Hi, we want a new gift toy for our online shop: a small caged flying target with an infrared toy pistol. A kid shoots, it takes off, hovers and dodges walls and hands, and more hits bring it down. It's for ages eight and up, played indoors, 200,000 sets a year. It's a cheap product. People buy it on price, and they send it back if it arrives cracked or dies on the first evening.

The target can be at most 130 mm across, 50 mm high and 45 g. It should hover for about five minutes and charge from any USB-C lead, which we won't pack. It will hit walls all day and drop 1.5 m onto hard floors. People will catch it, so hands have to stay off the blades. Somebody will also lay the pistol on top of it, so it has to carry 1.1 N there. The pistol should stay within 180 x 140 x 55 mm, reach 5 m and survive a 50 N squeeze on the trigger. It runs on batteries that any shop sells. IEC 62115 applies, so a child mustn't get at those batteries without a tool, and nothing small may come loose when they're changed. The whole set with batteries has to stay under 160 g, because of postage.

The maker is a toy moulder with a hand assembly line. They can take on two moulds with moving sides, no more. The line has screwdrivers, glue and soldering irons, and people who are trained in a day, so nothing should need adjusting by feel.

## Design

## What the room and the parcel ask

The target has to hover, move sideways at once, and survive its own crashes. I plan on 38 g. The load cases are:

- lift of 38 gf, with a reserve for climbing and dodging
- side blows on the rim and a 1.5 m fall
- 1.1 N on top of the cage
- 50 N on the trigger

## Four small rotors, and what they beat

| Choice | Option | Result |
|---|---|---|
| Lift | **Four rotors, 38 mm** | Speed differences alone steer it; no gears |
| | Two coaxial rotors, about 110 mm in a 130 mm cage | 9,500 mm² of disc against 4,540, so about 30% less ideal power. Needs gears, nested shafts and a tilting part to dodge |
| Motors | **7 x 16 mm, 2.7 g** | 38 g in all |
| | 8.5 x 20 mm, about 5 g | About 47 g, over the limit |
| Carrier | **Moulded frame, 29.8 mm board** | Crash loads stay in plastic |
| | Board that reaches all motors | 72 mm across, 5.8 times the panel area, and blows go into solder |
| Pistol cells | **Three LR44, 6 g** | Set at 154 g |
| | Three AAA, about 34 g | Set at 182 g, over the limit |

The motors stand 32.5 mm from the middle. Neighbouring axes are 46 mm apart, which leaves 8 mm between blade circles. A tip reaches 51.5 mm from the middle. At blade height the rim begins at 57.8 mm, so it can give 6.3 mm before it meets a blade. With its wall, the saucer is 118 mm across.

## Lift, torque and five minutes

Each rotor carries 9.5 gf. I estimate 20 gf at 38,000 rpm for this blade, so hovering takes 38,000 x √(9.5/20) = 26,000 rpm.

- **Torque:** hovering takes about 0.75 A a motor, or 0.75 x 0.62 = 0.47 mN m. The motor's limit at standstill is 3.7 / 1.1 x 0.62 = 2.1 mN m.
- **Reserve:** full throttle gives an estimated 55 gf at 3.7 V, which is 1.45 times the weight. That is modest.
- **Time:** 4 x 0.75 A x 3.7 V = 11 W. The cell holds 0.3 Ah x 3.7 V = 1.11 Wh, or 6 minutes. With 15% left in it, that is 5.1 minutes.
- **Starting:** all four motors together draw about 8.5 A, and the cell gives 30 x 0.3 = 9 A. That is too close for an estimate, and a full cell at 4.2 V drives more, so the controller must start them in turn.

The propellers are pressed straight onto the 0.8 mm shafts. The motors' own bearings take the thrust, at most 0.16 N each.

## A frame that holds, a web that gives

The lower frame has a cup for each motor, with a bore of 6.92 mm at its foot for the 7 mm can. A 1.2 mm ledge under the can backs it while the propeller is pressed on. The cups run down into the feet.

The hub cover grips each can's upper end between flanks 6.95 mm apart, and two claws hold it down. Along the arm the collar's opening is 7.3 mm long, because cover and frame won't shrink alike.

The cage is a web 1.1 mm thick. Suppose its four wide spokes alone carry the pistol, fixed at both ends: 0.275 N x 46 mm / 2 = 6.3 N mm. The slope thins the section to 3.2 x 0.87 mm at the rim, or 0.40 mm³, so the stress is 16 MPa. PP yields at about 30.

## Seeing walls, floor and shots

Four infrared emitters look out on the diagonals, between the rotors, and dip 6 degrees. A domed receiver on top of the hub sees their echoes and the shots. A second receiver stands 3 mm out of the belly, 18 mm from an emitter that looks down for height. A rubber hood keeps that emitter's light off the receiver.

## The pistol: one seam, and a trigger in two guides

Two shells with 2 mm walls meet in the middle. Everything except the speaker and the left window lies in the right half, and eight screws close it. At 46 mm thick there is room for a 39.4 mm barrel.

The trigger slides 4 mm in two guides, one above and one below the finger. Its spring gives 0.184 N/mm x 3.5 mm = 0.64 N at rest and 1.4 N when pulled.

At 50 N, the end ribs of the upper guide stop it with 25 N on each side. A rib spans 2.9 mm, so it sees 25 x 2.9 / 8 = 9 N mm on 0.65 mm³, or 14 MPa. ABS stands about 40.

The battery door has a tongue at one end and a captive screw at the other. Untied it would come off, and at 38 mm long it is small, so a 1.6 mm strap ties it to the right shell. The strap's head stays inside the grip, and its other end is melted into the door. About 15 mm of it slides out, which lets the door swing off the cells. It yields at about 2 mm² x 30 MPa = 60 N.

## Pieces at 200,000 a year

This volume pays for moulds, and all but two of them open straight.

| Pieces | Material | Process and what it asks |
|---|---|---|
| Lower frame, cage, hub cover, switch knob, door strap | PP | Moulded: light, and bends before it breaks; thin even walls with draft |
| Propellers, two hands | PA6 | Moulded: blades thick enough to fill |
| Shells, trigger, battery door, emitter tube | ABS | Moulded: shells part on the seam |
| Barrel, top rail | SAN | Moulded with slides: the two allowed |
| Windows, top lens, power slider | SAN | Moulded, straight opening |
| Sleeves, height hood | Rubber | Cut from tube |
| Cell pad | Foam | Die-cut |
| Battery contacts | Phosphor bronze | Stamped and folded |
| Trigger spring | Spring steel | Coiled |
| Two boards | FR4 | Etched and soldered in panels |

Bought parts are motors, flight cell, emitters with their heat-shrink boots, receivers, switches, USB-C socket and its insulating tape, barrel lamp, speaker with plug and socket, LR44 cells, screws, and the door's screw and nut.

## Wires out of the blades' way

Each motor's pair leaves under the can, climbs a duct and runs in the arm, under the cover. The rim emitters' twisted pairs lie in clips on the inner ring. The cell's leads come up through a notch in the board. In the pistol, only the speaker's lead crosses the seam, so it ends in a plug and the halves come apart.

## Building and opening it

**Saucer:** knob, cell and pad go into the belly, then motors, board and emitters, whose sleeves are pushed forward against the lips of their cradles. All leads are soldered from above, the cell's last. The cover is screwed on, the propellers are pressed on, and the cage goes on four pegs and four screws.

**Pistol:** windows and speaker are glued in. Door nut, strap, contacts and board go into the right shell, followed by slider, trigger, barrel, rail and lens. Then the speaker is plugged in and the shells are closed. Last, the strap is drawn out through the door, a soldering iron melts its end there, and the door is screwed down over the cells.

Four screws free the cage when a propeller has to be changed.

## Check against the brief

The model that follows doesn't yet have the closer blade guard that I ask for below. It protects a child, so it holds up the release.

| Target | Verdict |
|---|---|
| Saucer 130 x 50 mm | Met: 118 x 43.5 mm |
| Saucer 45 g | Met by estimate: 38 g with the present blade guard, which is 7 g below this limit, but the set's limit leaves closer strands less than 6 g; weigh first samples with them |
| Five minutes' hover | Not yet shown: 5.1 minutes by estimate with the present blade guard, but one gram of closer strands, wires or small parts makes that 5.1 x (38/39)^1.5 = 4.9, before counting the air the strands block; to be tested with the new guard, and weight must come off elsewhere if it falls short |
| USB-C charging | Met: the board pulls both CC pins down with 5.1 kΩ, as C-to-C leads need; slow: 0.3 Ah at 0.27 A takes over an hour |
| Lasts beyond the first evening | Not yet shown: work out the LR44s' life from the pistol's mean current, and run cells and motors to their end |
| Takes off at a shot, dodges walls and hands, lands after more hits | To be tested |
| Walls, 1.5 m drops | To be tested |
| Hands off blades | Missed for fingers: the web keeps palms about 9 mm above the tips, but its openings of about 10 mm let a small finger in, and those in the frame below reach about 13 mm. Cage and frame need closer strands, tried with a child-sized test finger; these add weight and block air, so lift and hover time must be worked out again |
| 1.1 N on the cage | Met on the top disc for a short load: 16 MPa of about 30; creep under a pistol left there is to be tested. So is a single narrow spoke, which would reach its yield if the strands beside it didn't help: work out their share, and widen the spoke if that is too small |
| Pistol 180 x 140 x 55 mm | Met: 162 x 125 x 46 mm |
| 5 m reach | To be tested |
| 50 N on the trigger | To be tested: the stops see 14 MPa, but the finger pushes about 14 mm below them, and that tilt loads the guides too, which must be worked out for 50 x 14 = 700 N mm |
| Shop-bought batteries | Met: LR44 |
| Batteries behind a tool, no loose parts | Met by design: the screw is captive, the polarity is marked, and a strap that can't be undone by hand ties the small door to the right shell; the standard's tests remain, with a pull on the strap among them |
| Set under 160 g | Not yet shown: 154 g by estimate, which leaves 6 g for wires, the boards' small parts and closer strands; add these up, weigh first samples, and thin the pistol's walls if they are over |
| Two moulds with moving sides | Met: barrel and top rail |
| No adjusting by feel | Met: two places would need gauges if they had no stops, so a lip on each cradle ends the way of the emitter's sleeve, and stops formed on their legs set how far the height emitter and its receiver stand off the board; pegs, ledges and stops place most other pieces |
| Cheap | Not costed; 18 different moulded pieces are a lot of tools, so tools, parts and labour must be priced before release |

Two more weak spots stay open; a third has its remedy. SAN is brittle, so a bulkhead behind the barrel takes blows on the muzzle; if drops of the pistol or the packed set still crack it, the barrel needs a tougher clear plastic. Button cells sag under load, so lamps and speaker run on small currents; the reach must also be tried on half-used cells. The saucer's only off switch is under its belly; in flight, stopping relies on the controller, and one that hangs could leave the blades turning. So a separate watchdog on the flight board resets it after 0.2 s without a pulse. That shuts off all four motors, and they stay off until the next shot.

design.py (build123d, millimetres) builds the pieces and their assembly, and ends with product, the parts list, where each made piece names the folder of its shop programs. Its other words: bodies: what moves as one, the first standing still; joins: how the copies of a body hold; joints: a tree, each at 0 in the pose drawn; holds_by: the pair that keeps a setting, or hand, or load; loose: taken away before the rest moves; flexible: thin and springy; stops: copies that meet at the end of a range; followers: pushed along until they touch; springs: their two ends; cables: drawn only; order: each copy with the way it comes from, and how far; show: about six seconds of the product at work; carries: the load of its use; yearly: how many are made in a year; spec: the ratings, loads, sizes and flows of such a product; turn: leaves its place by turning; drives: what moves each axis; balances: it walks, flies, swims or balances. Part 1 of 3:

FILE: design.py
"""Caged flying target with its infrared pistol."""

import math
from functools import cache

from build123d import *


DRAFT = math.tan(math.radians(1))
HALF_DRAFT = math.tan(math.radians(0.6))  # ribs, bosses and bores
SHUT_DRAFT = math.tan(math.radians(3))  # edges of openings, along which the mould's halves shut on each other
PRESS = 0.05
PLAY = 0.2
UP = (Align.CENTER, Align.CENTER, Align.MIN)

# ---- Saucer: z from the soles of its feet, rotors on X and Y, emitters on the diagonals
CAGE_R, RIM_WALL = 59, 1.15
BAND_FOOT, RIM_SEAM, RIM_TOP = 26.5, 31.6, 33
DOME = [(12, 43.5), (28.7, 42.7), (40.4, 40.9), (50, 37.8), (58, RIM_TOP)]  # radius, height
WEB_T = 1.1
STRAND, SPOKE, WIDE_SPOKE = 1.15, 1.5, 3.2
STAR_IN, STAR_OUT = 12.4, 19.3
INNER_NODE, OUTER_NODE, SPOKE_NODE, RIM_NODE = 28.7, 40.4, 39, 55.5
SPOKE_DIMPLE, SPOKE_PIPS = (16.5, 43.25), [(SPOKE_NODE, 40.7), (50, 37.2)]  # on the wide spokes: radius, foot
STAR_SLOT = [(11.7, 1.4, 0.15), (12.7, 9.6, 0.6), (9.5, 7, 0.6)]
POST_R, POST_D, POST_FOOT, POST_TOP = 56.3, 4.4, BAND_FOOT, 29.8
SCREWED_POSTS, PEGGED_POSTS = 22.5, 67.5  # four of each, from these angles
POST_SEAT, POST_WELL, PEG_L = 28.7, 2.9, 2.2  # well for a screw's head or a peg's tip

DECK = 18  # top of the frame, where the hub cover lies
SKIN = 0.85
RINGS = [(32.5, 16.7), (43.5, 16.7), (53, 18.1)]  # radius, underside
RING_W, RING_H = 1.2, 1.3
BOW_R, BOW_BEND, BOW_W, BOW_H = 49, 9, 2.6, 2.2
HUB, HUB_CORNER, BELLY = 32, 9, 6.5
ARM_ROOT, ARM_END, ARM_FOOT = 8.4, 7.2, 13.5
MOTOR_R = 32.5
MOTOR_D, MOTOR_L, MOTOR_Z, SHAFT_D, SHAFT_L = 7, 16, 7, 0.8, 5  # coreless motor, size 716
CUP_D, CUP_FOOT, FOOT_D = 9, 5.1, 4.2
CUP_LEDGE = 1.2  # reaches under the motor's end plate, and backs it while the propeller is pressed on
DUCT_W, DUCT_R = 1.8, 27.8  # way for the motor's wires
HUB_SCREW_R, TINY_SCREW_D, TINY_SCREW_L = 23, 1.4, 4
COLLAR_PLAY = 0.3  # of each motor in the cover's collar, along the arm
CLAW_W, CLAW_IN, CLAW_T, CLAW_GAP = 2.4, 2.7, 0.8, 0.1  # two hold each motor down
SLEEVE_D, SLEEVE_BORE, SLEEVE_L, BOOT_L = 5, 2.5, 10.5, 6
SLEEVE_SQUEEZE = 0.4  # in its cradle
SLEEVE_R, SLEEVE_Z, SLEEVE_DIP = 45, 20.6, 6
CRADLE_END, CRADLE_W, CRADLE_FOOT, CRADLE_WAIST, CRADLE_TOP = 54, 7, 16.2, 18.5, 21.8
CRADLE_LIP = (56.3, 4, 17.8)  # stops the sleeve's front end, below its beam: reach, width, top
LEAD_D, LEAD_ARM_W, LEAD_ARM_H = 2.2, 3, 3.8
COVER_TOP, COVER_CROWN, COVER_ARM, COLLAR_TOP = 25.5, 32, 19.8, 22
EYE_D, EYE_TOP = 4.6, 28

PROP_Z, PROP_HUB_D, PROP_HUB_H = 23.4, 4, 6
BLADE_Z, BLADE_CAMBER, BLADE_EDGE = 2.9, 20, 0.2  # height of the blade's middle, radius of its camber, land on both edges
# Sections: radius, leading edge, trailing edge, degrees of pitch, and the least thickness that fills
BLADE = [(1.2, 1.3, -1.3, 33, 1), (5, 1.9, -2.1, 28, 0.85), (8, 2.5, -3, 24, 0.8), (11, 3, -3.7, 20, 0.8), (14, 3, -3.5, 17, 0.75),
         (17, 2.6, -2.7, 15, 0.75), (18.9, 1.9, -1.7, 14, 0.7)]
AEROFOIL = [(0, 0), (0.06, 0.62), (0.3, 1), (0.65, 0.9), (1, 0)]  # share of the chord from the leading edge, share of the thickness
PROP_ANGLES = [17, -37, -17, 62]

CELL, CELL_GUARD = (27, 20, 8), (3, 6.5)  # lithium pouch 802025 with its protection board; length and height of that end
CELL_Y, CELL_PLAY = 1, 0.3
CELL_STOPS, CELL_STOP_TOP, HUB_RIB = (-5.5, 5.5), 12.5, 0.9  # ribs at both ends of the cell
PAD, PAD_CORNER = (20, 14, 2.5), 1.5  # soft foam, squeezed by a quarter between the cell and the board's bare underside
FLIGHT_BOARD, FLIGHT_BOARD_T = 29.8, 0.8
FLIGHT_BOARD_Z = DECK - FLIGHT_BOARD_T
BOARD_RESTS = [(x, y) for x in (-5.9, 5.9) for y in (-13.9, 13.9)]  # ribs beside the cell, with the cover's pins over them
CELL_NOTCH = (13.2, 2.9, 6.9)  # the cell's leads pass the board's edge: floor, from, to
SWITCH_Y, SWITCH_BODY, SWITCH_LEVER_L = -12, (8.5, 3.7, 3.5), 5
KNOB, KNOB_PROUD, KNOB_TOP, KNOB_FLANGE = 3.6, 2.5, 11.5, (7.8, 4.2, 1)  # the saucer's switch knob
SOCKET_Y, SOCKET = 13, (8.94, 3.26, 10.5)  # upright USB Type-C receptacle, its mouth level with the belly
SOCKET_TAPE = (9, 0.15, 9)  # between its shell and the cell
VENT_X, VENT_TOP = (8.8, 11.6), 12.9
HEIGHT_EYE, BELLY_EYE = (9.2, -11.8), (-9.2, -11.8)  # the emitter that looks down, and the receiver for its echo and for shots from below
HOOD_BORE, HOOD_L, HEIGHT_LEGS = 3, 14.5, 4  # its hood reaches from the board to below the receiver
EYE_L, EYE_PITCH, EYE_FOOT, BELLY_EYE_PROUD = 5, 1.8, 1.2, 3
MOTOR_PAD, LEAD_PAD = (13.5, 1.25), (16.3, 0.85)  # solder pads on the board's top: out from the middle, to each side
CELL_PADS = [(9.4, 2.6), (9, 4.9), (9.4, 7.2)]  # plus, thermistor, minus
LEVER, SWITCH_THROW = 1.5, 2  # slide switches SS12D00 and SK12D07

# ---- Pistol: origin in the middle of the round window, x to the rear, y up, z out of the seam to the left
WALL = 2
COVE = WALL / 2  # radius of the inside corners
LIP_W, LIP_H = 0.95, 1.2  # stepped seam
BARREL_R, MUZZLE_R, MUZZLE, MUZZLE_L, BARREL_END = 19.7, 20.6, -103.4, 2.8, -53.9
BARREL_RIBS, BARREL_PITCH, BARREL_RIB, BARREL_RIBS_END = 21, 2.1, 0.35, -55
BULKHEAD_T, BULKHEAD_BORE, BULKHEAD_GAP = 1.5, 15.5, 0.1  # the barrel's rear end bears on it
COLLAR_R, COLLAR_END = 21.5, -50.5
TUBE_D, TUBE_L, TUBE_X = 7.6, 20, -100.8

# Sections across the barrel: (height, half width).
COWL_TOP = 32.5
COWL_SECTION = [(COWL_TOP, 0), (COWL_TOP - 0.2, 11), (31.5, 13), (21.5, 21.2), (17.5, 21.2), (12.5, 18.4), (12.2, 0)]
PLATE_RIDGE = (1.5, 23)
PLATE_SECTION = [(31.9, 0), (31.7, 10.7), (31, 12.6), (20.8, 20.9), PLATE_RIDGE, (-1.6, 20.2), (-2, 0)]
FORE_SECTION = [(-11, 0), (-11.3, 16.1), (-15.4, 20.4), (-20.5, 19.9), (-29, 14.6), (-29.4, 13.2), (-32, 10), (-32.2, 0)]
HOUSING_TOP, HOUSING_W = 28.5, 17.3
HOUSING_SECTION = [(HOUSING_TOP, 0), (HOUSING_TOP - 0.2, 14.2), (25.2, HOUSING_W), (-17.5, HOUSING_W), (-22.6, 14.8), (-23.2, 13.6), (-23.4, 0)]

# Side outlines: (x, y) or (x, y, corner radius).
COWL = [(-100.3, 8), (-62, 8), (-70.5, 19.5), (-66, 26.3), (-46.3, 26.3), (-42.2, 31.2), (-43, 37), (-95.4, 37), (-100.3, 29)]
COWL_SLOTS, COWL_SLOT_AT, COWL_SLOT_PITCH = 5, (-63.9, 28.4), 3.9
PLATE = [(-51.6, -6), (-10, -6), (-4.2, 17.4), (-23.5, 37), (-70, 37), (-72.4, 17)]
PLATE_BAND = [(-75, 12.3), (-54, 12.3), (-49.6, 17.4), (-28, 17.4), (-25, 14.5), (-2, 14.5), (-2, 24), (-75, 24)]
WAIST = [(-60, -19), (-14, -19), (-14, 19), (-60, 19)]
WAIST_W = 19.2
FORE = [(-85.8, -22), (-78, -34), (-25.5, -34), (-10.3, -17.3), (-18, -8), (-75, -8), (-85, -15.5)]
HOUSING = [(-26, -27), (3.5, -27), (19, -12.6, 40), (36.4, -8), (38.4, -0.5), (31.4, 11), (26, 17.8), (13.5, 21.2, 14), (2, 33), (-26, 33)]
SLOPE_AT, SLOPE = (35, 8.4), 29  # the tail's back, which carries the power slider
TAIL_TIP, TAIL_KNEE = [(SLOPE_AT[0] + t * math.sin(math.radians(SLOPE)), SLOPE_AT[1] - t * math.cos(math.radians(SLOPE))) for t in (9.7, -11.5)]
TAIL = [(-4, -6), (37.4, -6), TAIL_TIP, (*TAIL_KNEE, 24), (18, 28.1, 12), (-4, 28.1)]
TAIL_W = 11.8
TAIL_CHEEK = [(9.5, 27.4), (15, 19.5), (29.2, 16.6), (24.6, 25, 10), (17, 29.2, 6), (12, 29.2)]
TAIL_EYE = [(16.4, 23.6, 0.3), (19, 21.3, 4), (24, 20.2, 0.3), (21.6, 23.8, 3)]
TAIL_PAD = [(16.4, -0.8), (38, -0.8), (31.4, 10), (19.4, 10), (16.4, 7)]
TAIL_PAD_W = 19.2
TAIL_RECESS = [(18.3, 0.3), (30, 0.3), (27.6, 4.7), (18.3, 4.7)]
GRIP = [(-3, 6, 6.5), (-3, -22, 10), (3.2, -32, 16), (1.6, -43.5, 8), (12.8, -53.5, 25), (19.6, -67, 25), (19.6, -82, 6.2), (29, -87.6, 6.2),
        (58, -70, 6.2), (55, -43, 36), (30.4, -23.5, 9), (31.8, -12, 6.5), (36.5, -5.5, 6.2), (28, 6, 6.2)]
GRIP_W, GRIP_EDGE, RELIEF = 12, 5.5, 0.6
GRIP_PANEL = [(8.2, -31.5, 5), (8.2, -41.5, 5), (25.5, -47.5, 22), (31, -70.4), (37.5, -66.6), (43, -68), (51.4, -63.6), (48.5, -43, 32), (31, -31.5, 1)]
GRIP_BADGE = [(27.3, -41, 1), (25.4, -44.6, 1), (30, -50.5, 20), (33.9, -59.3, 1), (39.4, -60.6, 1), (44.2, -57.7, 1), (40.6, -46, 22), (33.6, -41, 1)]
GRIP_LINES, GRIP_LINE_PITCH = 24, 1.5
BUTT = [(30.2, -71.6), (27, -92), (63, -73), (62, -58.8), (43, -68.8), (37.5, -67.4)]
BUTT_GROOVES = [(33.9, -74.6), (37.1, -72.9)]
FINGER_NOTCHES = [((12.6, -54.2), 122), ((18.8, -65.4), 110)]
OPENING = [(-108, 25), (-95.5, 12.6), (-74.2, 12.6), (-57, -6.8), (-57, -12.7), (-108, -12.7)]
DIMPLE_PAD = [(-52.4, -15.6), (-23, -15.6), (-27.8, -5.8), (-47.5, -5.8)]
DIMPLE_PAD_SECTION = [(-4, 0), (-5, 21.8), (-16, 20.4), (-17, 0)]
DIMPLE_PAD_NOTCH = [(-45.6, -15.3), (-44.6, -14), (-31, -14), (-30, -15.3)]
DIMPLES, DIMPLE_PITCH = [(-44.2, -9.8), (-45.6, -12.4)], 3.3
FORE_PANEL, FORE_PANELS, FORE_PANEL_PITCH = [(-68.1, -22.6), (-60.8, -22.6), (-66.1, -29.6), (-73.4, -29.6)], 4, 11.9
FORE_GROOVE = [(-77, -16.8), (-75, -19.3), (-27, -19.3), (-25, -16.8)]
FORE_NOTCHES, FORE_NOTCH_X, FORE_NOTCH_PITCH, FORE_NOTCH_DEPTH = 7, -74, 6.8, 1.5
VENTS, VENT_L, VENT_W, VENT_ANGLE = [(-42.1, 12.1), (-35.8, 12.1), (-42.1, 5.6), (-35.8, 5.6)], 5.6, 1.6, 47
BOLTS = [(-94.5, 17.3, 21.6, 4.4), (-59.4, 16.7, 22.4, 4.4), (-21.7, 16.2, 22.4, 4.4), (29.3, -3.9, 17.8, 3.6),
         (13.7, -37, 13.2, 5.2), (-80.4, -21.4, 19.6, 4), (-20.9, -20.8, 19.6, 4)]  # imitation bolts: x, y, top, diameter
WINDOW_R, WINDOW_FLANGE, WINDOW_TOP, WINDOW_DISH = 14.7, 16.4, 18.8, 18.3
WINDOW_FOOT = HOUSING_W - WALL - 1.2
WINDOW_TABS, WINDOW_TAB_R, WINDOW_TAB_W = [47, 140, 219, 230], 17.8, 1.3
WINDOW_RIBS, WINDOW_PITCH = 15, 1.7
WINDOW_RIM, WINDOW_RIM_H = (19.2, 20.9), 0.6  # on the waist, round the window's dish: radii, height
STRAP_SLOT = (31.5, -17)

RAIL_W, RAIL_TOP, RAIL_TEETH, RAIL_TOOTH_X, RAIL_PITCH = 3.8, 34.1, 5, -74, 6.7
RAIL_NECK, RAIL_FOOT = (-96, -41, 1.2), (-95, -49, 4)  # from, to, half width
SIGHT_FOOT_TOP = PLATE_SECTION[1][0] - WALL - 0.1
SIGHT_FEET, SIGHT_FOOT_W, SIGHT_FOOT_T = [(-41.6, -37.3), (-27.3, -21)], 9.5, 1.6  # under the shells' top walls, on both sides of the knobs
RAIL_NOSE = [(-102.2, 28.8), (-100.5, 28.8), (-98.2, COWL_TOP + 0.1), (-80, COWL_TOP + 0.1), (-80, RAIL_TOP + 0.1),
             (-84, 36.4), (-90, 36.4), (-91, 37.1), (-97, 37.1), (-102.2, 32.4)]
SIGHT = [(-41.8, 29.8), (-20.5, 29.8), (-20.5, 32), (-27, 37.4), (-39.6, 37.4), (-41.8, 35.2)]
SIGHT_W, KNOB_AT, KNOB_D, KNOB_W = 6.6, (-32.3, 32.8), 6.2, 11.4
SIGHT_COVE = 1  # radius of the corners in its hollow
LENS = [(-11.8, HOUSING_TOP + 0.1), (8.8, HOUSING_TOP + 0.1), (5.8, 30.6), (-9.8, 30.6)]
LENS_W, LENS_NECK = 3, (-8, 4, 1.1)
SLIDER_L, SLIDER_W, SLIDER_H, SLIDER_NECK = 20, 3.6, 4.2, 2.8

TRIGGER = [(-13, -18.6), (-13, -23.8), (-15.6, -23.8), (-13.4, -32.5, 16), (-16.8, -44, 3), (-11.5, -47.4, 3), (-3, -42.5, 12),
           (5, -42.5), (5, -23), (7, -23), (7, -18.6)]
TRIGGER_RECESS = [(-11, -21.3), (-12.4, -25.6, 1), (-10.9, -32.5, 18), (-14.4, -43.2, 1), (-11.5, -44.9, 1), (-3.6, -40.3, 12), (3.2, -40.3, 1), (3.2, -21.3)]
TRIGGER_POCKET = [(-9.4, -22), (-10.2, -25.6, 1), (-8.6, -32.5, 12), (-8.2, -36.8, 2.5), (2.5, -36.8, 1), (2.5, -22)]
TRIGGER_W, TRIGGER_LEDGE, TRIGGER_WEB = 4, 2, 0.9
TRIGGER_TRAVEL = 4
WINGS, WING_W = [(-11, 7, -21.2, -18.7), (6.5, 14.4, -40.3, -37.7)], 6.5  # the trigger's guides, above and below the finger: x from, to, y from, to
SPRING_D, SPRING_WIRE, SPRING_COILS, SPRING_FREE, SPRING_L, SPRING_X, SPRING_Y = 5, 0.35, 8, 16.5, 13, 5, -29
RIB = 1.3
GUIDE_AHEAD = 4  # the lower guide's ribs run on into the grip's front wall
TIE_W = 3.5  # webs that join a boss to a wall close beside it
SCREW_D, SCREW_L = 2.2, 8
EARS = [(-66, 24.5), (-66, -23.6)]  # the barrel's lugs
EAR_T, EAR_R, EAR_ROOT, EAR_HOLE = 2, 4.3, 15, 5.1
SPIGOT_D, SPIGOT_L, WELL_FLOOR = 4.6, EAR_T + PLAY, 1.6  # the spigots take the screws' pull, so that the lugs lie free
TAIL_SCREW = (19.5, 13.7)
SHELL_SCREWS = {**dict.fromkeys(EARS, -SPIGOT_L / 2), (-92, 24.5): 6, (-28, -23.4): 6, (-20, 21.3): 7,
                TAIL_SCREW: 4, (24.6, -29): 1, (28.5, -78): 1}  # place: where well and boss meet
SPEAKER_AT, SPEAKER_D, SPEAKER_H, SPEAKER_SEAT = (-38.5, 8.8), 20, 4, 16.6
GUN_BOARD = [(-26, -12, 1), (13, -12, 1), (13, -24.2, 1), (24, -24.2, 1), (27.5, -6, 1), (34.4, 0.9, 1), (28.3, 11.9, 1), (23, 10, 1), (-26, 10, 1)]
GUN_BOARD_TOP, GUN_BOARD_T, GUN_BOARD_HOLE = -2.3, 1.2, 2
GUN_BOARD_SCREWS, SMALL_SCREW_D, SMALL_SCREW_L = [(-22, -1), (21.5, -8)], 1.7, 5
TIES = [(TAIL_SCREW, 75, 4.5, TAIL_W - WALL), (GUN_BOARD_SCREWS[1], -67, 3.2, GRIP_W - WALL)]  # boss, way to the wall, reach, foot
EMITTER_PADS, SUPPLY_PADS = [(-24, -6.5), (-24, -9.5)], [(23, -14), (20, -14)]
PLUG_AT, PLUG_PITCH, PLUG_FLOOR, HEADER, PLUG = (-16.5, 7.3), 2, 1.2, (5.9, 4.5, 6), (4.7, 3.3, 6.8)  # JST PH, for the speaker's lead
LAMP_AT = (-28, 5)  # lights the barrel
FIRE_AT, FIRE_SIZE, FIRE_STEM, FIRE_TRAVEL = (13.7, -20.5), 5.8, 4.1, 2  # push switch, which the trigger presses by 1.4
BAY_AT, BAY_ANGLE = (33.6, -50.2), -63  # battery bay in the right side of the grip
BUTTON_D, BUTTON_H, BUTTONS = 11.6, 5.4, 3  # IEC LR44 (AG13) cells
BAY_X, BAY_L, BAY_W, BAY_FLOOR, BAY_WALL = -1.3, 21.2, 12.2, -1.8, 1.2
DOOR_FROM, DOOR_TO, DOOR_W, DOOR_T, DOOR_LEDGE = -16.5, 19.4, 15.4, 2.4, 1.4
TONGUE_W, TONGUE_T, TONGUE_CATCH, TONGUE_HEEL = 10, 1.5, 2.2, 2.2
DOOR_SCREW_X, DOOR_SCREW_D, DOOR_SCREW_L, DOOR_SCREW_HEAD, DOOR_SCREW_WAIST = 15, 2.5, 10, (5, 2.1), (1.9, 6)
DOOR_SEAT, DOOR_BOSS, DOOR_HOLE = 2.2, 3.6, 2.15  # two depths from the door's face, and the hole's diameter; the screw's thread keeps it in the door
NUT_FLATS, NUT_H, NUT_SEAT = 5, 2, 9.4  # ISO 4032 M2.5; the screw leaves it after 2.8, and has 4.6 of free travel in the door
MARK_W, MARK_L, MARK_DEPTH = 0.7, 2.8, 0.25  # the cells' polarity, as IEC 62115 asks
DOOR_FACE = GRIP_W + RELIEF
DOOR_STRAP_AT, DOOR_STRAP_D, DOOR_STRAP_L, DOOR_STRAP_HEAD = (12.6, 5.4), 1.6, 21.8, (3.4, 1.2)  # ties the door to the right shell; its place on the door
DOOR_STRAP_END, DOOR_STRAP_SINK = 2, (2.8, 1.4)  # the end that is melted into the door, and the sink there: diameter, depth
TONGUE_TOP = -WALL - RELIEF - 0.1
CONTACT_T, CONTACT_W, CONTACT_H, CONTACT_BEND, CONTACT_FOLD, CONTACT_LEAF = 0.2, 6, 10.2, 0.5, 172, 8.2  # as fitted
CONTACT_OPENS = 7  # degrees when free: 1 mm at the tip, of which the shortest cells take 0.6
CONTACT_TAIL, CONTACT_HOLE, CONTACT_BARB = (3, 5), 1.2, 0.3
POWER_SWITCH, POWER_FACE = (8.6, 4.4, 4.7), -3.8

PISTOL_XY, PISTOL_TURN, PISTOL_LEAN = (129.6, 16), -46, 7.15


def polar(radius, angle):
    return radius * math.cos(math.radians(angle)), radius * math.sin(math.radians(angle))


def outline(corners, inset=0, z=0):
    """A closed wire through corners (x, y) or (x, y, radius), moved in by inset: one number, or one for each side."""
    points, count = [Vector(c[0], c[1], z) for c in corners], len(corners)
    insets = inset if isinstance(inset, (list, tuple)) else [inset] * count
    ways = [(points[(k + 1) % count] - points[k]).normalized() for k in range(count)]
    hand = math.copysign(1, sum(points[k - 1].cross(points[k]).Z for k in range(count)))
    stops = []
    for k, corner in enumerate(corners):
        before, after = ways[k - 1], ways[k]
        sine = before.cross(after).Z
        point = points[k] + (after * insets[k - 1] - before * insets[k]) * (hand / sine)
        if len(corner) == 2:
            stops.append([point])
            continue
        radius = max(corner[2] - math.copysign(1, sine) * hand * insets[k], 0.1)
        half = math.acos(before.dot(after)) / 2
        reach, bulge = radius * math.tan(half), radius / math.cos(half) - radius
        stops.append([point - before * reach, point + (after - before).normalized() * bulge, point + after * reach])
    edges = []
    for k, stop in enumerate(stops):
        edges += [Edge.make_three_point_arc(*stop)] if len(stop) == 3 else []
        edges.append(Edge.make_line(stop[-1], stops[(k + 1) % count][0]))
    return Wire(edges)


def slab(corners, *levels):
    """A solid through one outline at several levels (z, inset): draft and chamfers."""
    return Solid.make_loft([outline(corners, inset, z) for z, inset in levels], ruled=True)


def prism(corners, z0, z1, inset=0):
    return Solid.extrude(Face(outline(corners, inset, z0)), (0, 0, z1 - z0))


def drafted(corners, z0, z1, inset=0, draft=DRAFT):
    """The outline stands at z0 and narrows toward z1; a negative draft widens it."""
    return slab(corners, (z0, inset), (z1, inset + abs(z1 - z0) * draft))


def both_sides(corners, half, bevel=0, inset=0):
    """A solid that is drafted both ways from z = 0, with bevelled edges."""
    side = [(half - bevel, inset + (half - bevel) * DRAFT), (half, inset + bevel)] if bevel else [(half, inset + half * DRAFT)]
    return slab(corners, *[(-z, i) for z, i in reversed(side)], (0, inset), *side)


def oblong(x0, x1, y0, y1, radius=None):
    return [(x, y, radius) if radius else (x, y) for x, y in ((x0, y0), (x1, y0), (x1, y1), (x0, y1))]


def slot(at, length, width, angle=0):
    cos, sin = polar(1, angle)
    return [(at[0] + x * cos - y * sin, at[1] + x * sin + y * cos, r) for x, y, r in oblong(-length / 2, length / 2, -width / 2, width / 2, 0.45 * width)]


def peg(at, diameter, z0, z1, draft=HALF_DRAFT):
    """A round pin of that diameter at z0, which narrows toward z1; a negative draft widens it."""
    plane = Plane((*at, z0), x_dir=(1, 0, 0), z_dir=(0, 0, z1 - z0))
    if not draft:
        return Solid.make_cylinder(diameter / 2, abs(z1 - z0), plane)
    return Solid.make_cone(diameter / 2, diameter / 2 - abs(z1 - z0) * draft, abs(z1 - z0), plane)


def turned(profile, axis=Axis.Z):
    """A profile of (radius, height) about Z, or of (x, radius) about X."""
    face = Face(outline(profile))
    return Solid.revolve(Plane.XZ * face if axis == Axis.Z else face, 360, axis)


def around(shape, count=4, start=0):
    return [shape.rotate(Axis.Z, start + 360 * k / count) for k in range(count)]


# ---- Saucer

def dome(drop=0):
    """All that lies under the cage's dome, lowered by drop."""
    line = [(r, z - drop) for r, z in DOME]
    with BuildPart() as part:
        with BuildSketch(Plane.XZ):
            with BuildLine():
                Spline(*line, tangents=[(1, 0), polar(1, -38)])
                Polyline(line[-1], (line[-1][0], BAND_FOOT), (0, BAND_FOOT), (0, line[0][1]), line[0])
            make_face()
        revolve(axis=Axis.Z)
    return part.part


def web_openings():
    """The openings between a rotor's spoke and the next wide spoke."""
    thin, spoke, wide, corner = STRAND / 2, SPOKE / 2, WIDE_SPOKE / 2, 0.35
    star_in, star_out = polar(STAR_IN, 0), polar(STAR_OUT, 45)
    star_mid = Vector(star_in) + (Vector(star_out) - Vector(star_in)) * (STAR_IN / (STAR_IN + STAR_OUT))
    inner, outer, beyond = polar(INNER_NODE, 22.5), polar(OUTER_NODE, 22.5), CAGE_R + 4
    fields = [
        ([star_in, polar(SPOKE_NODE, 0), inner, tuple(star_mid)[:2]], [spoke, thin, thin, thin]),
        ([tuple(star_mid)[:2], inner, polar(SPOKE_NODE, 45), star_out], [thin, thin, wide, thin]),
        ([polar(SPOKE_NODE, 0), polar(RIM_NODE, 0), outer, inner], [spoke, thin, thin, thin]),
        ([inner, outer, polar(RIM_NODE + 2, 45), polar(SPOKE_NODE, 45)], [thin, thin, wide, thin]),
        ([polar(RIM_NODE, 0), polar(beyond, 0), polar(beyond, 22.5), outer], [spoke + 0.3, 0, thin, thin]),
        ([outer, polar(beyond, 22.5), polar(beyond, 45), polar(RIM_NODE + 2, 45)], [thin, 0, wide + 0.5, thin]),
    ]
    return [Face(outline([(*p, corner + i) for p, i in zip(nodes, insets)], insets)) for nodes, insets in fields] + [Face(outline(STAR_SLOT))]


def make_cage():
    with BuildPart() as part:
        add(dome())
        add(dome(WEB_T), mode=Mode.SUBTRACT)
        eighth = [Solid.extrude(face, (0, 0, 50)) for face in web_openings()]
        add([s for half in eighth for whole in (half, half.mirror(Plane.XZ)) for s in around(whole)], mode=Mode.SUBTRACT)
        add(turned([(CAGE_R - 1.7, RIM_SEAM), (CAGE_R - 0.15, RIM_SEAM), (CAGE_R - 0.15, RIM_TOP + 0.1, 0.6), (CAGE_R - 1.7, RIM_TOP + 0.1)]))
        add(around(peg((POST_R, 0), 3, POST_TOP, RIM_TOP + 4, -DRAFT) & dome(0.1), 8, SCREWED_POSTS))
        # Pegs that place the cage, and holes for the screws that hold it
        radius, tip = TINY_SCREW_D / 2, POST_TOP - PEG_L
        pin = turned([(0, POST_TOP), (radius, POST_TOP), (radius, tip + 0.5), (radius - 0.3, tip), (0, tip)])
        add(around(Pos(POST_R, 0) * pin, 4, PEGGED_POSTS))
        add(around(peg((POST_R, 0), 0.82 * TINY_SCREW_D, POST_TOP, POST_SEAT + TINY_SCREW_L + 0.5), 4, SCREWED_POSTS), mode=Mode.SUBTRACT)
        add([pip for radius, foot in SPOKE_PIPS for pip in around(Pos(radius, 0) * Rot(0, 0, 90) * peg((0, 0), 1.5, foot, foot + 0.9, 0.35), 4, 45)])
        add(around(peg((SPOKE_DIMPLE[0], 0), 1.1, SPOKE_DIMPLE[1], SPOKE_DIMPLE[1] + 1, -0.35), 4, 45), mode=Mode.SUBTRACT)
    return part.part


def hub_outline():
    return oblong(-HUB / 2, HUB / 2, -HUB / 2, HUB / 2, HUB_CORNER)


def arm_outline():
    return [(10, -ARM_ROOT / 2), (MOTOR_R - 1, -ARM_END / 2), (MOTOR_R - 1, ARM_END / 2), (10, ARM_ROOT / 2)]


def bow_line():
    """The upper edge of the bows that carry the rim: (radius, height)."""
    return [(MOTOR_R, DECK), (BOW_R + BOW_BEND - 1.1, DECK, BOW_BEND - 0.3), (CAGE_R - RIM_WALL, BAND_FOOT)]


def sleeve_place():
    """The rear end of a rim sleeve, with z along the beam."""
    return Pos(SLEEVE_R, 0, SLEEVE_Z) * Rot(0, 90 + SLEEVE_DIP, 0)


def cradle_seat():
    half = (SLEEVE_D - SLEEVE_SQUEEZE) / 2
    seat = prism([(-6, -half - 0.15), (-0.8, -half), (half, -half, half - 0.01), (half, half, half - 0.01), (-0.8, half), (-6, half + 0.15)], -1.5, SLEEVE_L)
    return sleeve_place() * seat


def cell_ribs():
    """Ribs that place the cell; those at its sides carry the board."""
    end, side, half = CELL[0] / 2 + CELL_PLAY, CELL[1] / 2 + PLAY, HUB_RIB / 2
    stops = [(oblong(*sorted((way * end, way * HUB / 2)), CELL_Y + y - half, CELL_Y + y + half), CELL_STOP_TOP) for way in (-1, 1) for y in CELL_STOPS]
    rests = [(oblong(x - half, x + half, *sorted((CELL_Y + math.copysign(side, y), math.copysign(HUB / 2, y)))), FLIGHT_BOARD_Z) for x, y in BOARD_RESTS]
    return [drafted(corners, top, BELLY, 0, -HALF_DRAFT) for corners, top in stops + rests]


@cache
def frame_room():
    """Belly, wire channels and motor cups, open to the top."""
    floor, bore = BELLY + SKIN, MOTOR_D / 2 - 0.04
    with BuildPart() as part:
        add(drafted(hub_outline(), DECK, floor, SKIN))
        fillet(part.edges().group_by(Axis.Z)[0], 0.8)
        add(cell_ribs(), mode=Mode.SUBTRACT)
        add(around(drafted(arm_outline(), DECK, ARM_FOOT + SKIN, SKIN) - peg((MOTOR_R, 0), CUP_D, DECK, ARM_FOOT)))
        cup = turned([(0, DECK), (bore + 0.3, DECK), (bore + 0.2, DECK - 0.5), (bore + 0.04, MOTOR_Z + 2.6), (bore, MOTOR_Z + 2), (bore, MOTOR_Z),
                      (bore - CUP_LEDGE, MOTOR_Z), (bore - CUP_LEDGE - 0.15, CUP_FOOT + SKIN), (FOOT_D / 2 - SKIN, CUP_FOOT + SKIN),
                      (FOOT_D / 2 - SKIN - 0.25, SKIN), (0, SKIN)])
        add(around(Pos(MOTOR_R, 0) * cup))
        add(around(drafted(oblong(DUCT_R, MOTOR_R - 1.5, -DUCT_W / 2, DUCT_W / 2), DECK, CUP_FOOT + SKIN, 0, HALF_DRAFT)))
    return part.part


def make_frame():
    with BuildPart() as part:
        # Belly, arms, cups and feet
        add(drafted(hub_outline(), DECK, BELLY))
        fillet(part.edges().group_by(Axis.Z)[0], 0.8 + SKIN)
        add(around(drafted(arm_outline(), DECK, ARM_FOOT)))
        pod = turned([(0, DECK), (CUP_D / 2, DECK), (CUP_D / 2 - 0.15, CUP_FOOT, 0.9), (FOOT_D / 2, CUP_FOOT, 0.4), (FOOT_D / 2 - 0.25, 0, 0.6), (0, 0)])
        add(around(Pos(MOTOR_R, 0) * pod))
        add(around(drafted(oblong(DUCT_R, MOTOR_R - 2, -DUCT_W / 2, DUCT_W / 2), DECK, CUP_FOOT + 0.05, -SKIN, HALF_DRAFT)))
        # Rim, bows, rings and posts
        add(turned([(CAGE_R - RIM_WALL, BAND_FOOT), (CAGE_R, BAND_FOOT), (CAGE_R - 0.08, RIM_SEAM), (CAGE_R - RIM_WALL + 0.08, RIM_SEAM)]))
        bow = turned([*bow_line(), (CAGE_R, BAND_FOOT), (CAGE_R - 0.9, DECK - BOW_H, BOW_BEND + 2), (MOTOR_R, DECK - BOW_H)])
        add(around(bow & drafted(oblong(MOTOR_R + 2, CAGE_R + 2, -BOW_W / 2, BOW_W / 2), BAND_FOOT + 1, ARM_FOOT)))
        rings = [turned(oblong(r - RING_W / 2, r + RING_W / 2, z, z + RING_H)) for r, z in RINGS]
        add(rings)
        add(around(peg((POST_R, 0), POST_D, POST_FOOT, POST_TOP, DRAFT), 8, SCREWED_POSTS))
        bore, well = (TINY_SCREW_D + PLAY) / 2, POST_WELL / 2
        socket = turned([(0, POST_TOP), (bore + 0.2, POST_TOP), (bore, POST_TOP - 0.3), (bore, POST_SEAT), (well - 0.04, POST_SEAT), (well, POST_FOOT), (0, POST_FOOT)])
        add(around(Pos(POST_R, 0) * socket, 8, SCREWED_POSTS), mode=Mode.SUBTRACT)
        # Lead arms, hollow underneath, with their clips, and the emitters' cradles
        add(around(drafted(oblong(HUB / 2, SLEEVE_R + 1, -LEAD_ARM_W / 2, LEAD_ARM_W / 2), DECK, DECK - LEAD_ARM_H), 4, 45))
        add(around(drafted(oblong(HUB / 2 + 4, SLEEVE_R - 1.5, -0.6, 0.6), DECK - LEAD_ARM_H, DECK - 1.1, 0, 2 * DRAFT), 4, 45), mode=Mode.SUBTRACT)
        clip = prism(oblong(RINGS[0][0] - 1.8, RINGS[0][0] + 1.8, -2, 2), DECK - RING_H, DECK + 2.6) - prism(oblong(0, CAGE_R, -LEAD_D / 2, LEAD_D / 2), DECK, DECK + 3)
        add(around(clip, 4, 45))
        cradle = slab(oblong(SLEEVE_R - 1.1, CRADLE_END, -CRADLE_W / 2, CRADLE_W / 2), (CRADLE_FOOT, 0.1), (CRADLE_WAIST, 0), (CRADLE_TOP, 0.1))
        add(around(cradle, 4, 45))
        reach, width, lip_top = CRADLE_LIP
        add(around(drafted(oblong(CRADLE_END - 1, reach, -width / 2, width / 2), lip_top, CRADLE_FOOT), 4, 45))
        add(around(cradle_seat(), 4, 45), mode=Mode.SUBTRACT)
        add(frame_room(), mode=Mode.SUBTRACT)
        # Screw holes, and openings for the switch's knob, the socket, the height emitter and the lower receiver
        add(around(peg((HUB_SCREW_R, 0), TINY_SCREW_D + PLAY, ARM_FOOT - 1, ARM_FOOT + SKIN, 0)), mode=Mode.SUBTRACT)
        with BuildSketch(Plane.XY.offset(BELLY)):
            with Locations((0, SWITCH_Y)):
                Rectangle(KNOB + SWITCH_THROW + 2 * PLAY, KNOB + 2 * PLAY)
            with Locations((0, SOCKET_Y)):
                SlotOverall(SOCKET[0] + 1.5 * PLAY, SOCKET[1] + 1.5 * PLAY)
            with Locations(HEIGHT_EYE):
                Circle((SLEEVE_D + PLAY) / 2)
            with Locations(BELLY_EYE):
                Circle(EYE_D / 2 + PLAY)
        extrude(amount=SKIN + 1, mode=Mode.SUBTRACT)
        add(belly_vent(), mode=Mode.SUBTRACT)
    return part.part


def belly_vent():
    return drafted(oblong(*VENT_X, -HUB, HEIGHT_EYE[1]), BELLY - 1, VENT_TOP, 0, 3 * DRAFT)


def cover_body(wall=0):
    """The hub cover's outside, or with wall the room in it."""
    foot = DECK - bool(wall)
    with BuildPart() as part:
        add(drafted(hub_outline(), foot, COVER_TOP + 1, wall))
        with Locations((0, 0, COVER_TOP - COVER_CROWN)):
            Sphere(COVER_CROWN - wall, rotation=(0, 90, 0), mode=Mode.INTERSECT)
        arm = slab(arm_outline(), (foot, wall), (COVER_ARM - 0.6 - wall / 2, wall + 0.05), (COVER_ARM - wall, wall * 0.6 + 0.7))
        add(around(arm - peg((MOTOR_R, 0), CUP_D, foot - 1, COVER_TOP, 0) if wall else arm))
    return part.part


def lead_notches():
    return around(slab(oblong(HUB / 2 - 3, HUB / 2 + 5, -LEAD_D / 2 - 0.2, LEAD_D / 2 + 0.2), (DECK - 1, 0), (DECK + LEAD_D + 0.2, 0.1)), 4, 45)


def collar_slot():
    """A slot along the arm, up to the claws: its flanks press on the motor, and its length lets cover and frame shrink differently."""
    along_arm, across = (MOTOR_D + COLLAR_PLAY) / 2, (MOTOR_D - PRESS) / 2
    corners = oblong(MOTOR_R - along_arm, MOTOR_R + along_arm, -across, across, across - 0.05)
    return slab(corners, (DECK, -0.25), (DECK + 2.5, 0), (MOTOR_Z + MOTOR_L + CLAW_GAP, 0))


def make_hub_cover():
    with BuildPart() as part:
        add(cover_body())
        add(around(peg((MOTOR_R, 0), CUP_D + 0.2, DECK, COLLAR_TOP, DRAFT)))
        add(cover_body(SKIN), mode=Mode.SUBTRACT)
        add(lead_notches(), mode=Mode.SUBTRACT)
        bore, under = MOTOR_D / 2, MOTOR_Z + MOTOR_L + CLAW_GAP
        outer, top = CUP_D / 2, under + CLAW_T
        hook = turned([(bore, COLLAR_TOP), (outer, COLLAR_TOP), (outer - 0.08, top, 0.5), (CLAW_IN + 0.1, top), (CLAW_IN, under), (bore, under)])
        claws = hook & drafted(oblong(-CUP_D, CUP_D, -CLAW_W / 2, CLAW_W / 2), COLLAR_TOP - 1, top + 1)
        add([s for claw in claws.solids() for s in around(Pos(MOTOR_R, 0) * claw)])
        add(around(collar_slot()), mode=Mode.SUBTRACT)
        add(peg((0, 0), EYE_D + 2 * PLAY, DECK, EYE_TOP, 0), mode=Mode.SUBTRACT)
        # Screw bosses, and pins that hold the board down
        add(around(peg((HUB_SCREW_R, 0), 3, ARM_FOOT + SKIN, COVER_ARM - 0.3, -DRAFT)))
        add(around(peg((HUB_SCREW_R, 0), 0.85 * TINY_SCREW_D, ARM_FOOT, COVER_ARM - SKIN, DRAFT)), mode=Mode.SUBTRACT)
        add([peg(at, 1.4, DECK, COVER_TOP, -DRAFT) & cover_body(SKIN / 2) for at in BOARD_RESTS])
    return part.part


def camber_point(radius, pitch, y, above=0):
    """A point of the blade's twisted middle sheet, or that far over it."""
    return Vector(radius, y, BLADE_Z + y * math.tan(math.radians(pitch)) - y * y / (2 * BLADE_CAMBER) + above)


def blade_section(radius, front, back, pitch, thickness):
    """A cambered aerofoil with a blunt nose and a thin tail."""
    stations = [(front + (back - front) * along, (BLADE_EDGE + (thickness - BLADE_EDGE) * share) / 2) for along, share in AEROFOIL]
    upper, lower = ([camber_point(radius, pitch, y, side * half) for y, half in stations] for side in (1, -1))
    faces = [Edge.make_spline(points, parameters=[along for along, _ in AEROFOIL]) for points in (upper, lower)]
    return Wire([faces[0], Edge.make_line(upper[-1], lower[-1]), faces[1], Edge.make_line(lower[0], upper[0])])


@cache
def make_propeller_a():
    """Lifts when it turns anticlockwise, seen from above."""
    with BuildPart() as part:
        hub = PROP_HUB_D / 2
        add(turned([(0, 0), (hub - 0.05, 0), (hub, BLADE_Z), (hub - 0.05, PROP_HUB_H, 1.3), (0, PROP_HUB_H)]))
        add(around(Solid.make_loft([blade_section(*row) for row in BLADE]), 2))
        bore, depth = (SHAFT_D - PRESS) / 2, MOTOR_Z + MOTOR_L + SHAFT_L - PROP_Z
        add(turned([(0, 0), (bore + 0.3, 0), (bore, 0.4), (bore, depth), (0, depth)]), mode=Mode.SUBTRACT)
    return part.part


def make_propeller_b():
    with BuildPart() as part:
        add(make_propeller_a())
        mirror(about=Plane.XZ, mode=Mode.REPLACE)
    return part.part


def make_sleeve():
    """Rubber hood for a T-1 (3 mm) emitter."""
    with BuildPart() as part:
        with BuildSketch():
            Circle(SLEEVE_D / 2)
            Circle(SLEEVE_BORE / 2, mode=Mode.SUBTRACT)
        extrude(amount=SLEEVE_L)
    return part.part


def make_height_hood():
    """Rubber tube that grips the height emitter's flange, and keeps its light from the receiver beside it."""
    with BuildPart() as part:
        with BuildSketch():
            Circle(SLEEVE_D / 2)
            Circle(HOOD_BORE / 2, mode=Mode.SUBTRACT)
        extrude(amount=HOOD_L)
    return part.part


def make_switch_knob():
    """Lies on the belly's floor by its flange; the switch's lever stands in its socket. Drawn with the flange's underside on z = 0."""
    (length, width, thick), half, socket = KNOB_FLANGE, KNOB / 2, (LEVER + 0.1) / 2
    tip, top = -SKIN - KNOB_PROUD, KNOB_TOP - BELLY - SKIN
    floor = FLIGHT_BOARD_Z - SWITCH_BODY[2] - SWITCH_LEVER_L - PLAY - BELLY - SKIN
    with BuildPart() as part:
        add(drafted(oblong(-length / 2, length / 2, -width / 2, width / 2, 0.6), 0, thick))
        add(drafted(oblong(-half, half, -half, half, 0.6), 0, top))
        add(slab(oblong(-half, half, -half, half, 0.6), (0, 0), (tip + 0.4, 0.05), (tip, 0.4)))
        add(slab(oblong(-socket, socket, -socket, socket), (floor, 0), (top - 0.4, -0.03), (top, -0.3)), mode=Mode.SUBTRACT)
    return part.part


def make_lead_boot():
    """Heat-shrink tube, as shrunk over an emitter's flange and legs."""
    with BuildPart() as part:
        add(turned([(1.88, 1), (2.2, 1), (2.2, -0.3), (1.9, -1), (1.9, -4.2), (1.4, 1 - BOOT_L), (1.1, 1 - BOOT_L), (1.6, -4), (1.6, -0.9), (1.88, -0.1)]))
    return part.part


def flight_board_outline():
    half, (floor, y0, y1) = FLIGHT_BOARD / 2, CELL_NOTCH
    corners = oblong(-half, half, -half, half, HUB_CORNER - (HUB / 2 - half))
    return [*corners[:2], (half, y0), (floor, y0, 0.6), (floor, y1, 0.6), (half, y1), *corners[2:]]


def make_flight_board():
    with BuildPart() as part:
        add(prism(flight_board_outline(), 0, FLIGHT_BOARD_T))
    return part.part


def make_cell_pad():
    with BuildPart() as part:
        with BuildSketch():
            RectangleRounded(*PAD[:2], PAD_CORNER)
        extrude(amount=PAD[2])
    return part.part


def make_motor_can():
    with BuildPart() as part:
        Cylinder(MOTOR_D / 2, MOTOR_L, align=UP)
        chamfer(part.edges().filter_by(GeomType.CIRCLE), 0.2)
        with Locations((0, 0, MOTOR_L)):
            Hole(SHAFT_D / 2 + 0.02, MOTOR_L - 2)
    return part.part


def make_motor_shaft():
    with BuildPart() as part:
        with Locations((0, 0, 2.05)):
            Cylinder(SHAFT_D / 2, MOTOR_L + SHAFT_L - 2.05, align=UP)
    return part.part


def make_pouch_cell():
    length, height = CELL_GUARD
    with BuildPart() as part:
        Box(*CELL, align=UP)
        fillet(part.edges(), 1.5)
        with Locations((CELL[0] / 2, 0, height)):
            Box(2 * length, CELL[1], CELL[2], align=UP, mode=Mode.SUBTRACT)
    return part.part


def make_receiver(height, foot=0):
    """Stands that high on the board. With foot, its legs are bent to lie on surface pads; without, stops on them rest on the board."""
    with BuildPart() as part:
        add(turned([(0, height - EYE_L), (EYE_D / 2, height - EYE_L), (EYE_D / 2, height, EYE_D / 2 - 0.1), (0, height)]))
        with GridLocations(EYE_PITCH, 1, 3, 1):
            Box(0.5, 0.5, height - EYE_L, align=UP)
            if foot:
                Box(0.5, foot, 0.4, align=(Align.CENTER, Align.MAX, Align.MIN))
            else:
                Box(0.9, 0.5, 0.6, align=UP)
    return part.part


def make_led(diameter, height, legs=4):
    with BuildPart() as part:
        add(turned([(0, 0), (diameter / 2 + 0.4, 0), (diameter / 2 + 0.4, 1), (diameter / 2, 1), (diameter / 2, height, diameter / 2 - 0.15), (0, height)]))
        with Locations((0, 0, -legs)):
            Box(3, 0.5, legs, align=UP)
    return part.part


def make_saucer_switch():
    """Slide switch SS12D00, standing on z = 0."""
    with BuildPart() as part:
        Box(*SWITCH_BODY, align=UP)
        with Locations((0, 0, 1.5)):
            Box(LEVER + SWITCH_THROW, LEVER + 0.1, 2, align=UP, mode=Mode.SUBTRACT)
    return part.part


def make_switch_lever(length):
    with BuildPart() as part:
        Box(LEVER, LEVER, length, align=UP)
    return part.part


def make_charge_socket():
    """USB Type-C receptacle, standing on z = 0: opening 8.34 x 2.56 x 6.2, tongue 6.69 x 0.7."""
    with BuildPart() as part:
        with BuildSketch():
            SlotOverall(*SOCKET[:2])
        extrude(amount=SOCKET[2])
        with BuildSketch(Plane.XY.offset(SOCKET[2])):
            SlotOverall(8.34, 2.56)
        extrude(amount=-6.2, mode=Mode.SUBTRACT)
        Box(6.69, 0.7, SOCKET[2] - 1.75, align=UP)
    return part.part


def make_socket_tape():
    with BuildPart() as part:
        Box(*SOCKET_TAPE, align=(Align.CENTER, Align.MIN, Align.MIN))
    return part.part


def make_screw(diameter, length):
    head, high = 0.95 * diameter, 0.83 * diameter
    with BuildPart() as part:
        add(turned([(0, -length), (0.1 * diameter, -length), (diameter / 2, 0.8 * diameter - length), (diameter / 2, 0), (head, 0),
                    (head, 0.58 * high), (0.67 * head, high), (0, high)]))
        with Locations((0, 0, high)):
            Box(diameter, 0.25 * diameter, high, mode=Mode.SUBTRACT)
            Box(0.25 * diameter, diameter, high, mode=Mode.SUBTRACT)
    return part.part


def make_door_screw():
    """Captive screw with the pan head of ISO 7045 and a waisted shank."""
    radius, (waist, length), (head, high) = DOOR_SCREW_D / 2, DOOR_SCREW_WAIST, DOOR_SCREW_HEAD
    with BuildPart() as part:
        add(turned([(0, -DOOR_SCREW_L), (radius - 0.3, -DOOR_SCREW_L), (radius, 0.3 - DOOR_SCREW_L), (radius, -length), (waist / 2, -length), (waist / 2, 0),
                    (head / 2, 0), (head / 2, high, 1.2), (0, high)]))
        with Locations((0, 0, high)):
            Box(2.7, 0.6, high, mode=Mode.SUBTRACT)
            Box(0.6, 2.7, high, mode=Mode.SUBTRACT)
    return part.part


def hexagon(across_flats, at=(0, 0)):
    return [(at[0] + x, at[1] + y) for x, y in (polar(across_flats / math.sqrt(3), 60 * k) for k in range(6))]


def make_door_nut():
    with BuildPart() as part:
        add(prism(hexagon(NUT_FLATS), 0, NUT_H))
        with Locations((0, 0, NUT_H)):
            Hole(DOOR_SCREW_D / 2)
    return part.part


# ---- Pistol

SLOPE_PLACE = Pos(*SLOPE_AT) * Rot(0, 0, SLOPE - 90)  # x down the tail's back, y out of it
BAY_PLACE = Pos(*BAY_AT) * Rot(0, 0, BAY_ANGLE)  # x down the grip


def along(section, inset=0):
    """A section of (height, half width) drawn along the whole pistol."""
    insets = inset if isinstance(inset, list) else [inset] * (len(section) - 1)
    return Solid.extrude(Plane.YZ.offset(-120) * Face(outline(section, [*insets, -1])), (200, 0, 0))


def layer(z0, z1):
    """All of the pistol between two levels."""
    return prism(oblong(-120, 80, -100, 50), z0, z1)


def half_round(radius, x0, x1):
    return Solid.make_cylinder(radius, x1 - x0, Plane((x0, 0, 0), x_dir=(0, 1, 0), z_dir=(1, 0, 0)), 180)


def bevelled(corners, top, rise, bevel, wall=0, foot=0):
    """A body from the seam up to top, whose edge is bevelled over the last rise."""
    knee = top - rise - 0.4 * wall
    return slab(corners, (foot, wall + foot * DRAFT), (knee, wall + knee * DRAFT), (top - wall, wall + knee * DRAFT + bevel * (1 - 0.6 * wall / rise)))


def window_dish(wall=0):
    return peg((0, 0), 2 * (WINDOW_DISH + 0.7 * wall), HOUSING_W - wall - 0.2, 25, -0.3)


def block(corners, top, rise, bevel, section, insets, wall):
    """A bevelled body within a section, clear of the window's dish. The room behind a full wall has all its corners rounded."""
    cove = COVE * (wall == WALL)
    body = (bevelled(corners, top, rise, bevel, wall + cove, -cove / 2) & along(section, [inset + cove for inset in insets])) - window_dish(wall + cove)
    return body.solid().offset_3d([], cove, kind=Kind.ARC) & layer(0, top) if cove else body


def coved(body, wall):
    """The room behind a full wall has the edge of its floor rounded."""
    return body.fillet(COVE, body.faces().sort_by(Axis.Z)[-1].edges()) if wall == WALL else body


@cache
def grip(inset=0):
    with BuildPart() as part:
        add(drafted(GRIP, 0, GRIP_W - inset, inset))
        fillet(part.edges().group_by(Axis.Z)[-1], GRIP_EDGE - inset)
    return part.part

@cache
def pistol_body(wall=0):
    """The plain form of the left half, or with wall the room in it."""
    with BuildPart() as part:
        add(block(COWL, 24, 6, 2, COWL_SECTION, [wall] * 6, wall))
        add(block(PLATE, 24, 6.5, 2.6, PLATE_SECTION, [wall] * 6, wall))
        if wall:
            add(drafted(oblong(-80, -60, 8, 37), 0, 24) & along(COWL_SECTION, wall + 0.7))
            add(drafted([*OPENING[:2], (OPENING[0][0], OPENING[1][1])], 0, 26, -0.6 * wall, -DRAFT), mode=Mode.SUBTRACT)
            add(peg(KNOB_AT, KNOB_D + 1.4 * wall, SIGHT_W, 26, -DRAFT), mode=Mode.SUBTRACT)
        else:
            add((bevelled(PLATE, 24, 6.5, 2.6) & along(PLATE_SECTION, [0, 0, 0, -0.5, 0, 0]) & drafted(PLATE_BAND, 15, 25)) - window_dish())
        add(coved(drafted(WAIST, 0, WAIST_W - wall, wall), wall) - window_dish(wall))
        under_notches = [1.2 * wall, 1.2 * wall, wall + FORE_NOTCH_DEPTH * bool(wall)]
        add(block(FORE, 21, 3.5, 1.6, FORE_SECTION, [wall] * 4 + under_notches, wall))
        add(block(DIMPLE_PAD, 22.2, 3, 1.6, DIMPLE_PAD_SECTION, [0, wall, 0], wall))
        add(half_round(BARREL_R + PLAY, -110, COLLAR_END - WALL) if wall else half_round(COLLAR_R, -77, COLLAR_END))
        add(coved(bevelled(HOUSING, HOUSING_W + 0.3, 4.6, 2.2, wall) & layer(0, HOUSING_W - wall), wall) & along(HOUSING_SECTION, wall))
        add(coved(bevelled(TAIL, TAIL_W, 3.5, 2.2, wall), wall))
        cheek = [(11, 12), (31.7, 12), *TAIL_CHEEK[3:5], (11, TAIL_CHEEK[4][1])]
        add(coved(drafted(cheek, 0, TAIL_W - wall, wall), wall) if wall else bevelled(TAIL_CHEEK, TAIL_W + 0.7, 2.6, 1.3))
        add(coved(bevelled(TAIL_PAD, TAIL_PAD_W, 2.2, 1.3, wall), wall))
        add(grip(wall))
        if wall:
            add([drafted(slot(at, 10, 8, angle), 0, 15, 0, -DRAFT) - grip(wall + RELIEF) for at, angle in FINGER_NOTCHES], mode=Mode.SUBTRACT)
    return part.part


def sunk(corners, body, z0=5):
    """What an outline takes out of the skin, down to the body under it."""
    return drafted(corners, z0, 26, 0.1, -DRAFT) - body


@cache
def pistol_skin():
    """The left half's outside, with its panels, notches and imitation bolts."""
    with BuildPart() as part:
        add(pistol_body())
        add(drafted(OPENING, 0, 26, 0.3, -DRAFT), mode=Mode.SUBTRACT)
        # Cowl and side plate
        cowl, plate = along(COWL_SECTION, 0.4), along(PLATE_SECTION, 0.5)
        add([sunk(slot((COWL_SLOT_AT[0] + k * COWL_SLOT_PITCH, COWL_SLOT_AT[1]), 3.2, 1.2, 60), cowl, 10) for k in range(COWL_SLOTS)], mode=Mode.SUBTRACT)
        add([sunk([(x - 2.4, 12), (x + 2.4, 12), (x + 1.3, 14.2), (x - 1.3, 14.2)], cowl, 17) for x in (-89.5, -82.5, -75.5)], mode=Mode.SUBTRACT)
        add([sunk(o, plate, 20) for o in (oblong(-61.5, -50.7, 7.2, 9.8), oblong(-22.8, -21, 7, 9.2), slot((-25, 8.5), 1.5, 1.4))], mode=Mode.SUBTRACT)
        add(slab(oblong(-42, -32.8, -8, 0), (WAIST_W - 0.5, 0), (WAIST_W + 1, 0.4)))
        pad = along(DIMPLE_PAD_SECTION, 0.5)
        add([peg((x + k * DIMPLE_PITCH, y), 1.6, 19, 24, -DRAFT) - pad for row, (x, y) in enumerate(DIMPLES) for k in range(5 + row)], mode=Mode.SUBTRACT)
        ring = peg((0, 0), 2 * WINDOW_RIM[1], WAIST_W - 0.3, WAIST_W + WINDOW_RIM_H, 0.3) - peg((0, 0), 2 * WINDOW_RIM[0], WAIST_W - 0.3, WAIST_W + 1, -0.3)
        add(ring & prism(oblong(-25, -14.6, -14.4, -1.2), 0, 25))
        add(drafted(DIMPLE_PAD_NOTCH, 20, 24, 0, -DRAFT) - along(FORE_SECTION, -0.05), mode=Mode.SUBTRACT)
        # Fore-end
        fore = along(FORE_SECTION, 0.5)
        add(peg((-21.3, -13.9), 3, WAIST_W - 0.1, 22, -0.2), mode=Mode.SUBTRACT)
        add(sunk(FORE_GROOVE, fore, 18), mode=Mode.SUBTRACT)
        add([sunk([(x - 2.3, -12), (x + 2.3, -12), (x + 1.2, -14.4), (x - 1.2, -14.4)], fore, 16) for x in (-77, -69.4, -61.8)], mode=Mode.SUBTRACT)
        panel = sunk(FORE_PANEL, along(FORE_SECTION, [0, 0, 0, 0.5, -0.6, -0.6, 0]), 13.2) - drafted(slot((FORE_PANEL[0][0] + 2.2, -24.6), 3.8, 1.3), 11, 27)
        add([Pos(k * FORE_PANEL_PITCH, 0) * panel for k in range(FORE_PANELS)], mode=Mode.SUBTRACT)
        notch = drafted([(-2.1, -34), (2.1, -34), (1.3, -30.7, 0.8), (-1.3, -30.7, 0.8)], 0, 14, 0, -DRAFT)
        add([Pos(FORE_NOTCH_X + k * FORE_NOTCH_PITCH, 0) * notch for k in range(FORE_NOTCHES)], mode=Mode.SUBTRACT)
        # Tail
        add([drafted(TAIL_EYE, TAIL_W - 0.1, 15, 0, -DRAFT), peg((13, 24.6), 1.4, TAIL_W, 15, -DRAFT)], mode=Mode.SUBTRACT)
        add([drafted(TAIL_RECESS, TAIL_PAD_W - 0.5, 21, 0, -DRAFT), peg((30, 6), 1.2, TAIL_PAD_W - 0.5, 21, -DRAFT)], mode=Mode.SUBTRACT)
        add(drafted(slot((23.3, 2.8), 5, 1), TAIL_PAD_W - 0.8, TAIL_PAD_W - 0.1))
        add([drafted(slot((17.8 + 1.3 * k, -2.4), 2.2, 0.7, 90), HOUSING_W - 0.3, HOUSING_W + 0.4) for k in range(8)])
        # Grip
        add([slab(o, (0, -0.3), (GRIP_W - 0.1, -0.1), (GRIP_W + 1, 0.8)) & grip(-RELIEF) for o in (GRIP_PANEL, BUTT)])
        add([sunk(slot(at, 8, 6.6, angle), grip(RELIEF), 0) for at, angle in FINGER_NOTCHES], mode=Mode.SUBTRACT)
        add([drafted(slot(at, 4.4, 1.1, 82), DOOR_FACE - 0.8, 15, 0.2, -0.5) for at in BUTT_GROOVES], mode=Mode.SUBTRACT)
        # Imitation bolts
        add([peg((x, y), d + 1, top - 0.9, 26, -DRAFT) for x, y, top, d in BOLTS], mode=Mode.SUBTRACT)
        add([peg((x, y), d, top - 0.9 - 1.6 * (top > 19), top, 2 * DRAFT) for x, y, top, d in BOLTS])
        add([Pos(x, y) * prism([polar(0.24 * d, 60 * k) for k in range(6)], top - 0.6, top + 1) for x, y, top, d in BOLTS], mode=Mode.SUBTRACT)
    return part.part


def window_form(play=0):
    """The window's outline with its four tabs, as it stands in the shell's wall."""
    foot, draft = WINDOW_FOOT, DRAFT * (not play)
    tabs = [drafted(slot(polar(WINDOW_TAB_R - 2.5, a), 5, WINDOW_TAB_W, a), foot, WINDOW_TOP - 0.3, -play, draft) for a in WINDOW_TABS]
    return peg((0, 0), 2 * (WINDOW_R + play), foot, WINDOW_TOP, draft).fuse(*tabs)


@cache
def seam_notches():
    """Openings in the seam for the rail, the lens, the slider, the strap and the trigger."""
    notch = lambda corners, half, gap=0.1: drafted(corners, half + 0.1, 0, -gap, -SHUT_DRAFT)
    return [
        notch(oblong(*RAIL_NECK[:2], 29, 34), RAIL_NECK[2]),
        notch(SIGHT, SIGHT_W, 0.05),
        notch(oblong(*LENS_NECK[:2], 25, 30), LENS_NECK[2]),
        SLOPE_PLACE * notch(oblong(-SLIDER_NECK - SWITCH_THROW - 0.3, SLIDER_NECK + 0.3, -3, 1), 2.1),
        notch(oblong(STRAP_SLOT[0] - 4, STRAP_SLOT[0] + 3, STRAP_SLOT[1] - 3.5, STRAP_SLOT[1] + 3.5), 1.4),
        drafted(oblong(TRIGGER[0][0], 6, TRIGGER[7][1], WINGS[0][2]), TRIGGER_W + PLAY, 0, -0.1, -SHUT_DRAFT),
    ]
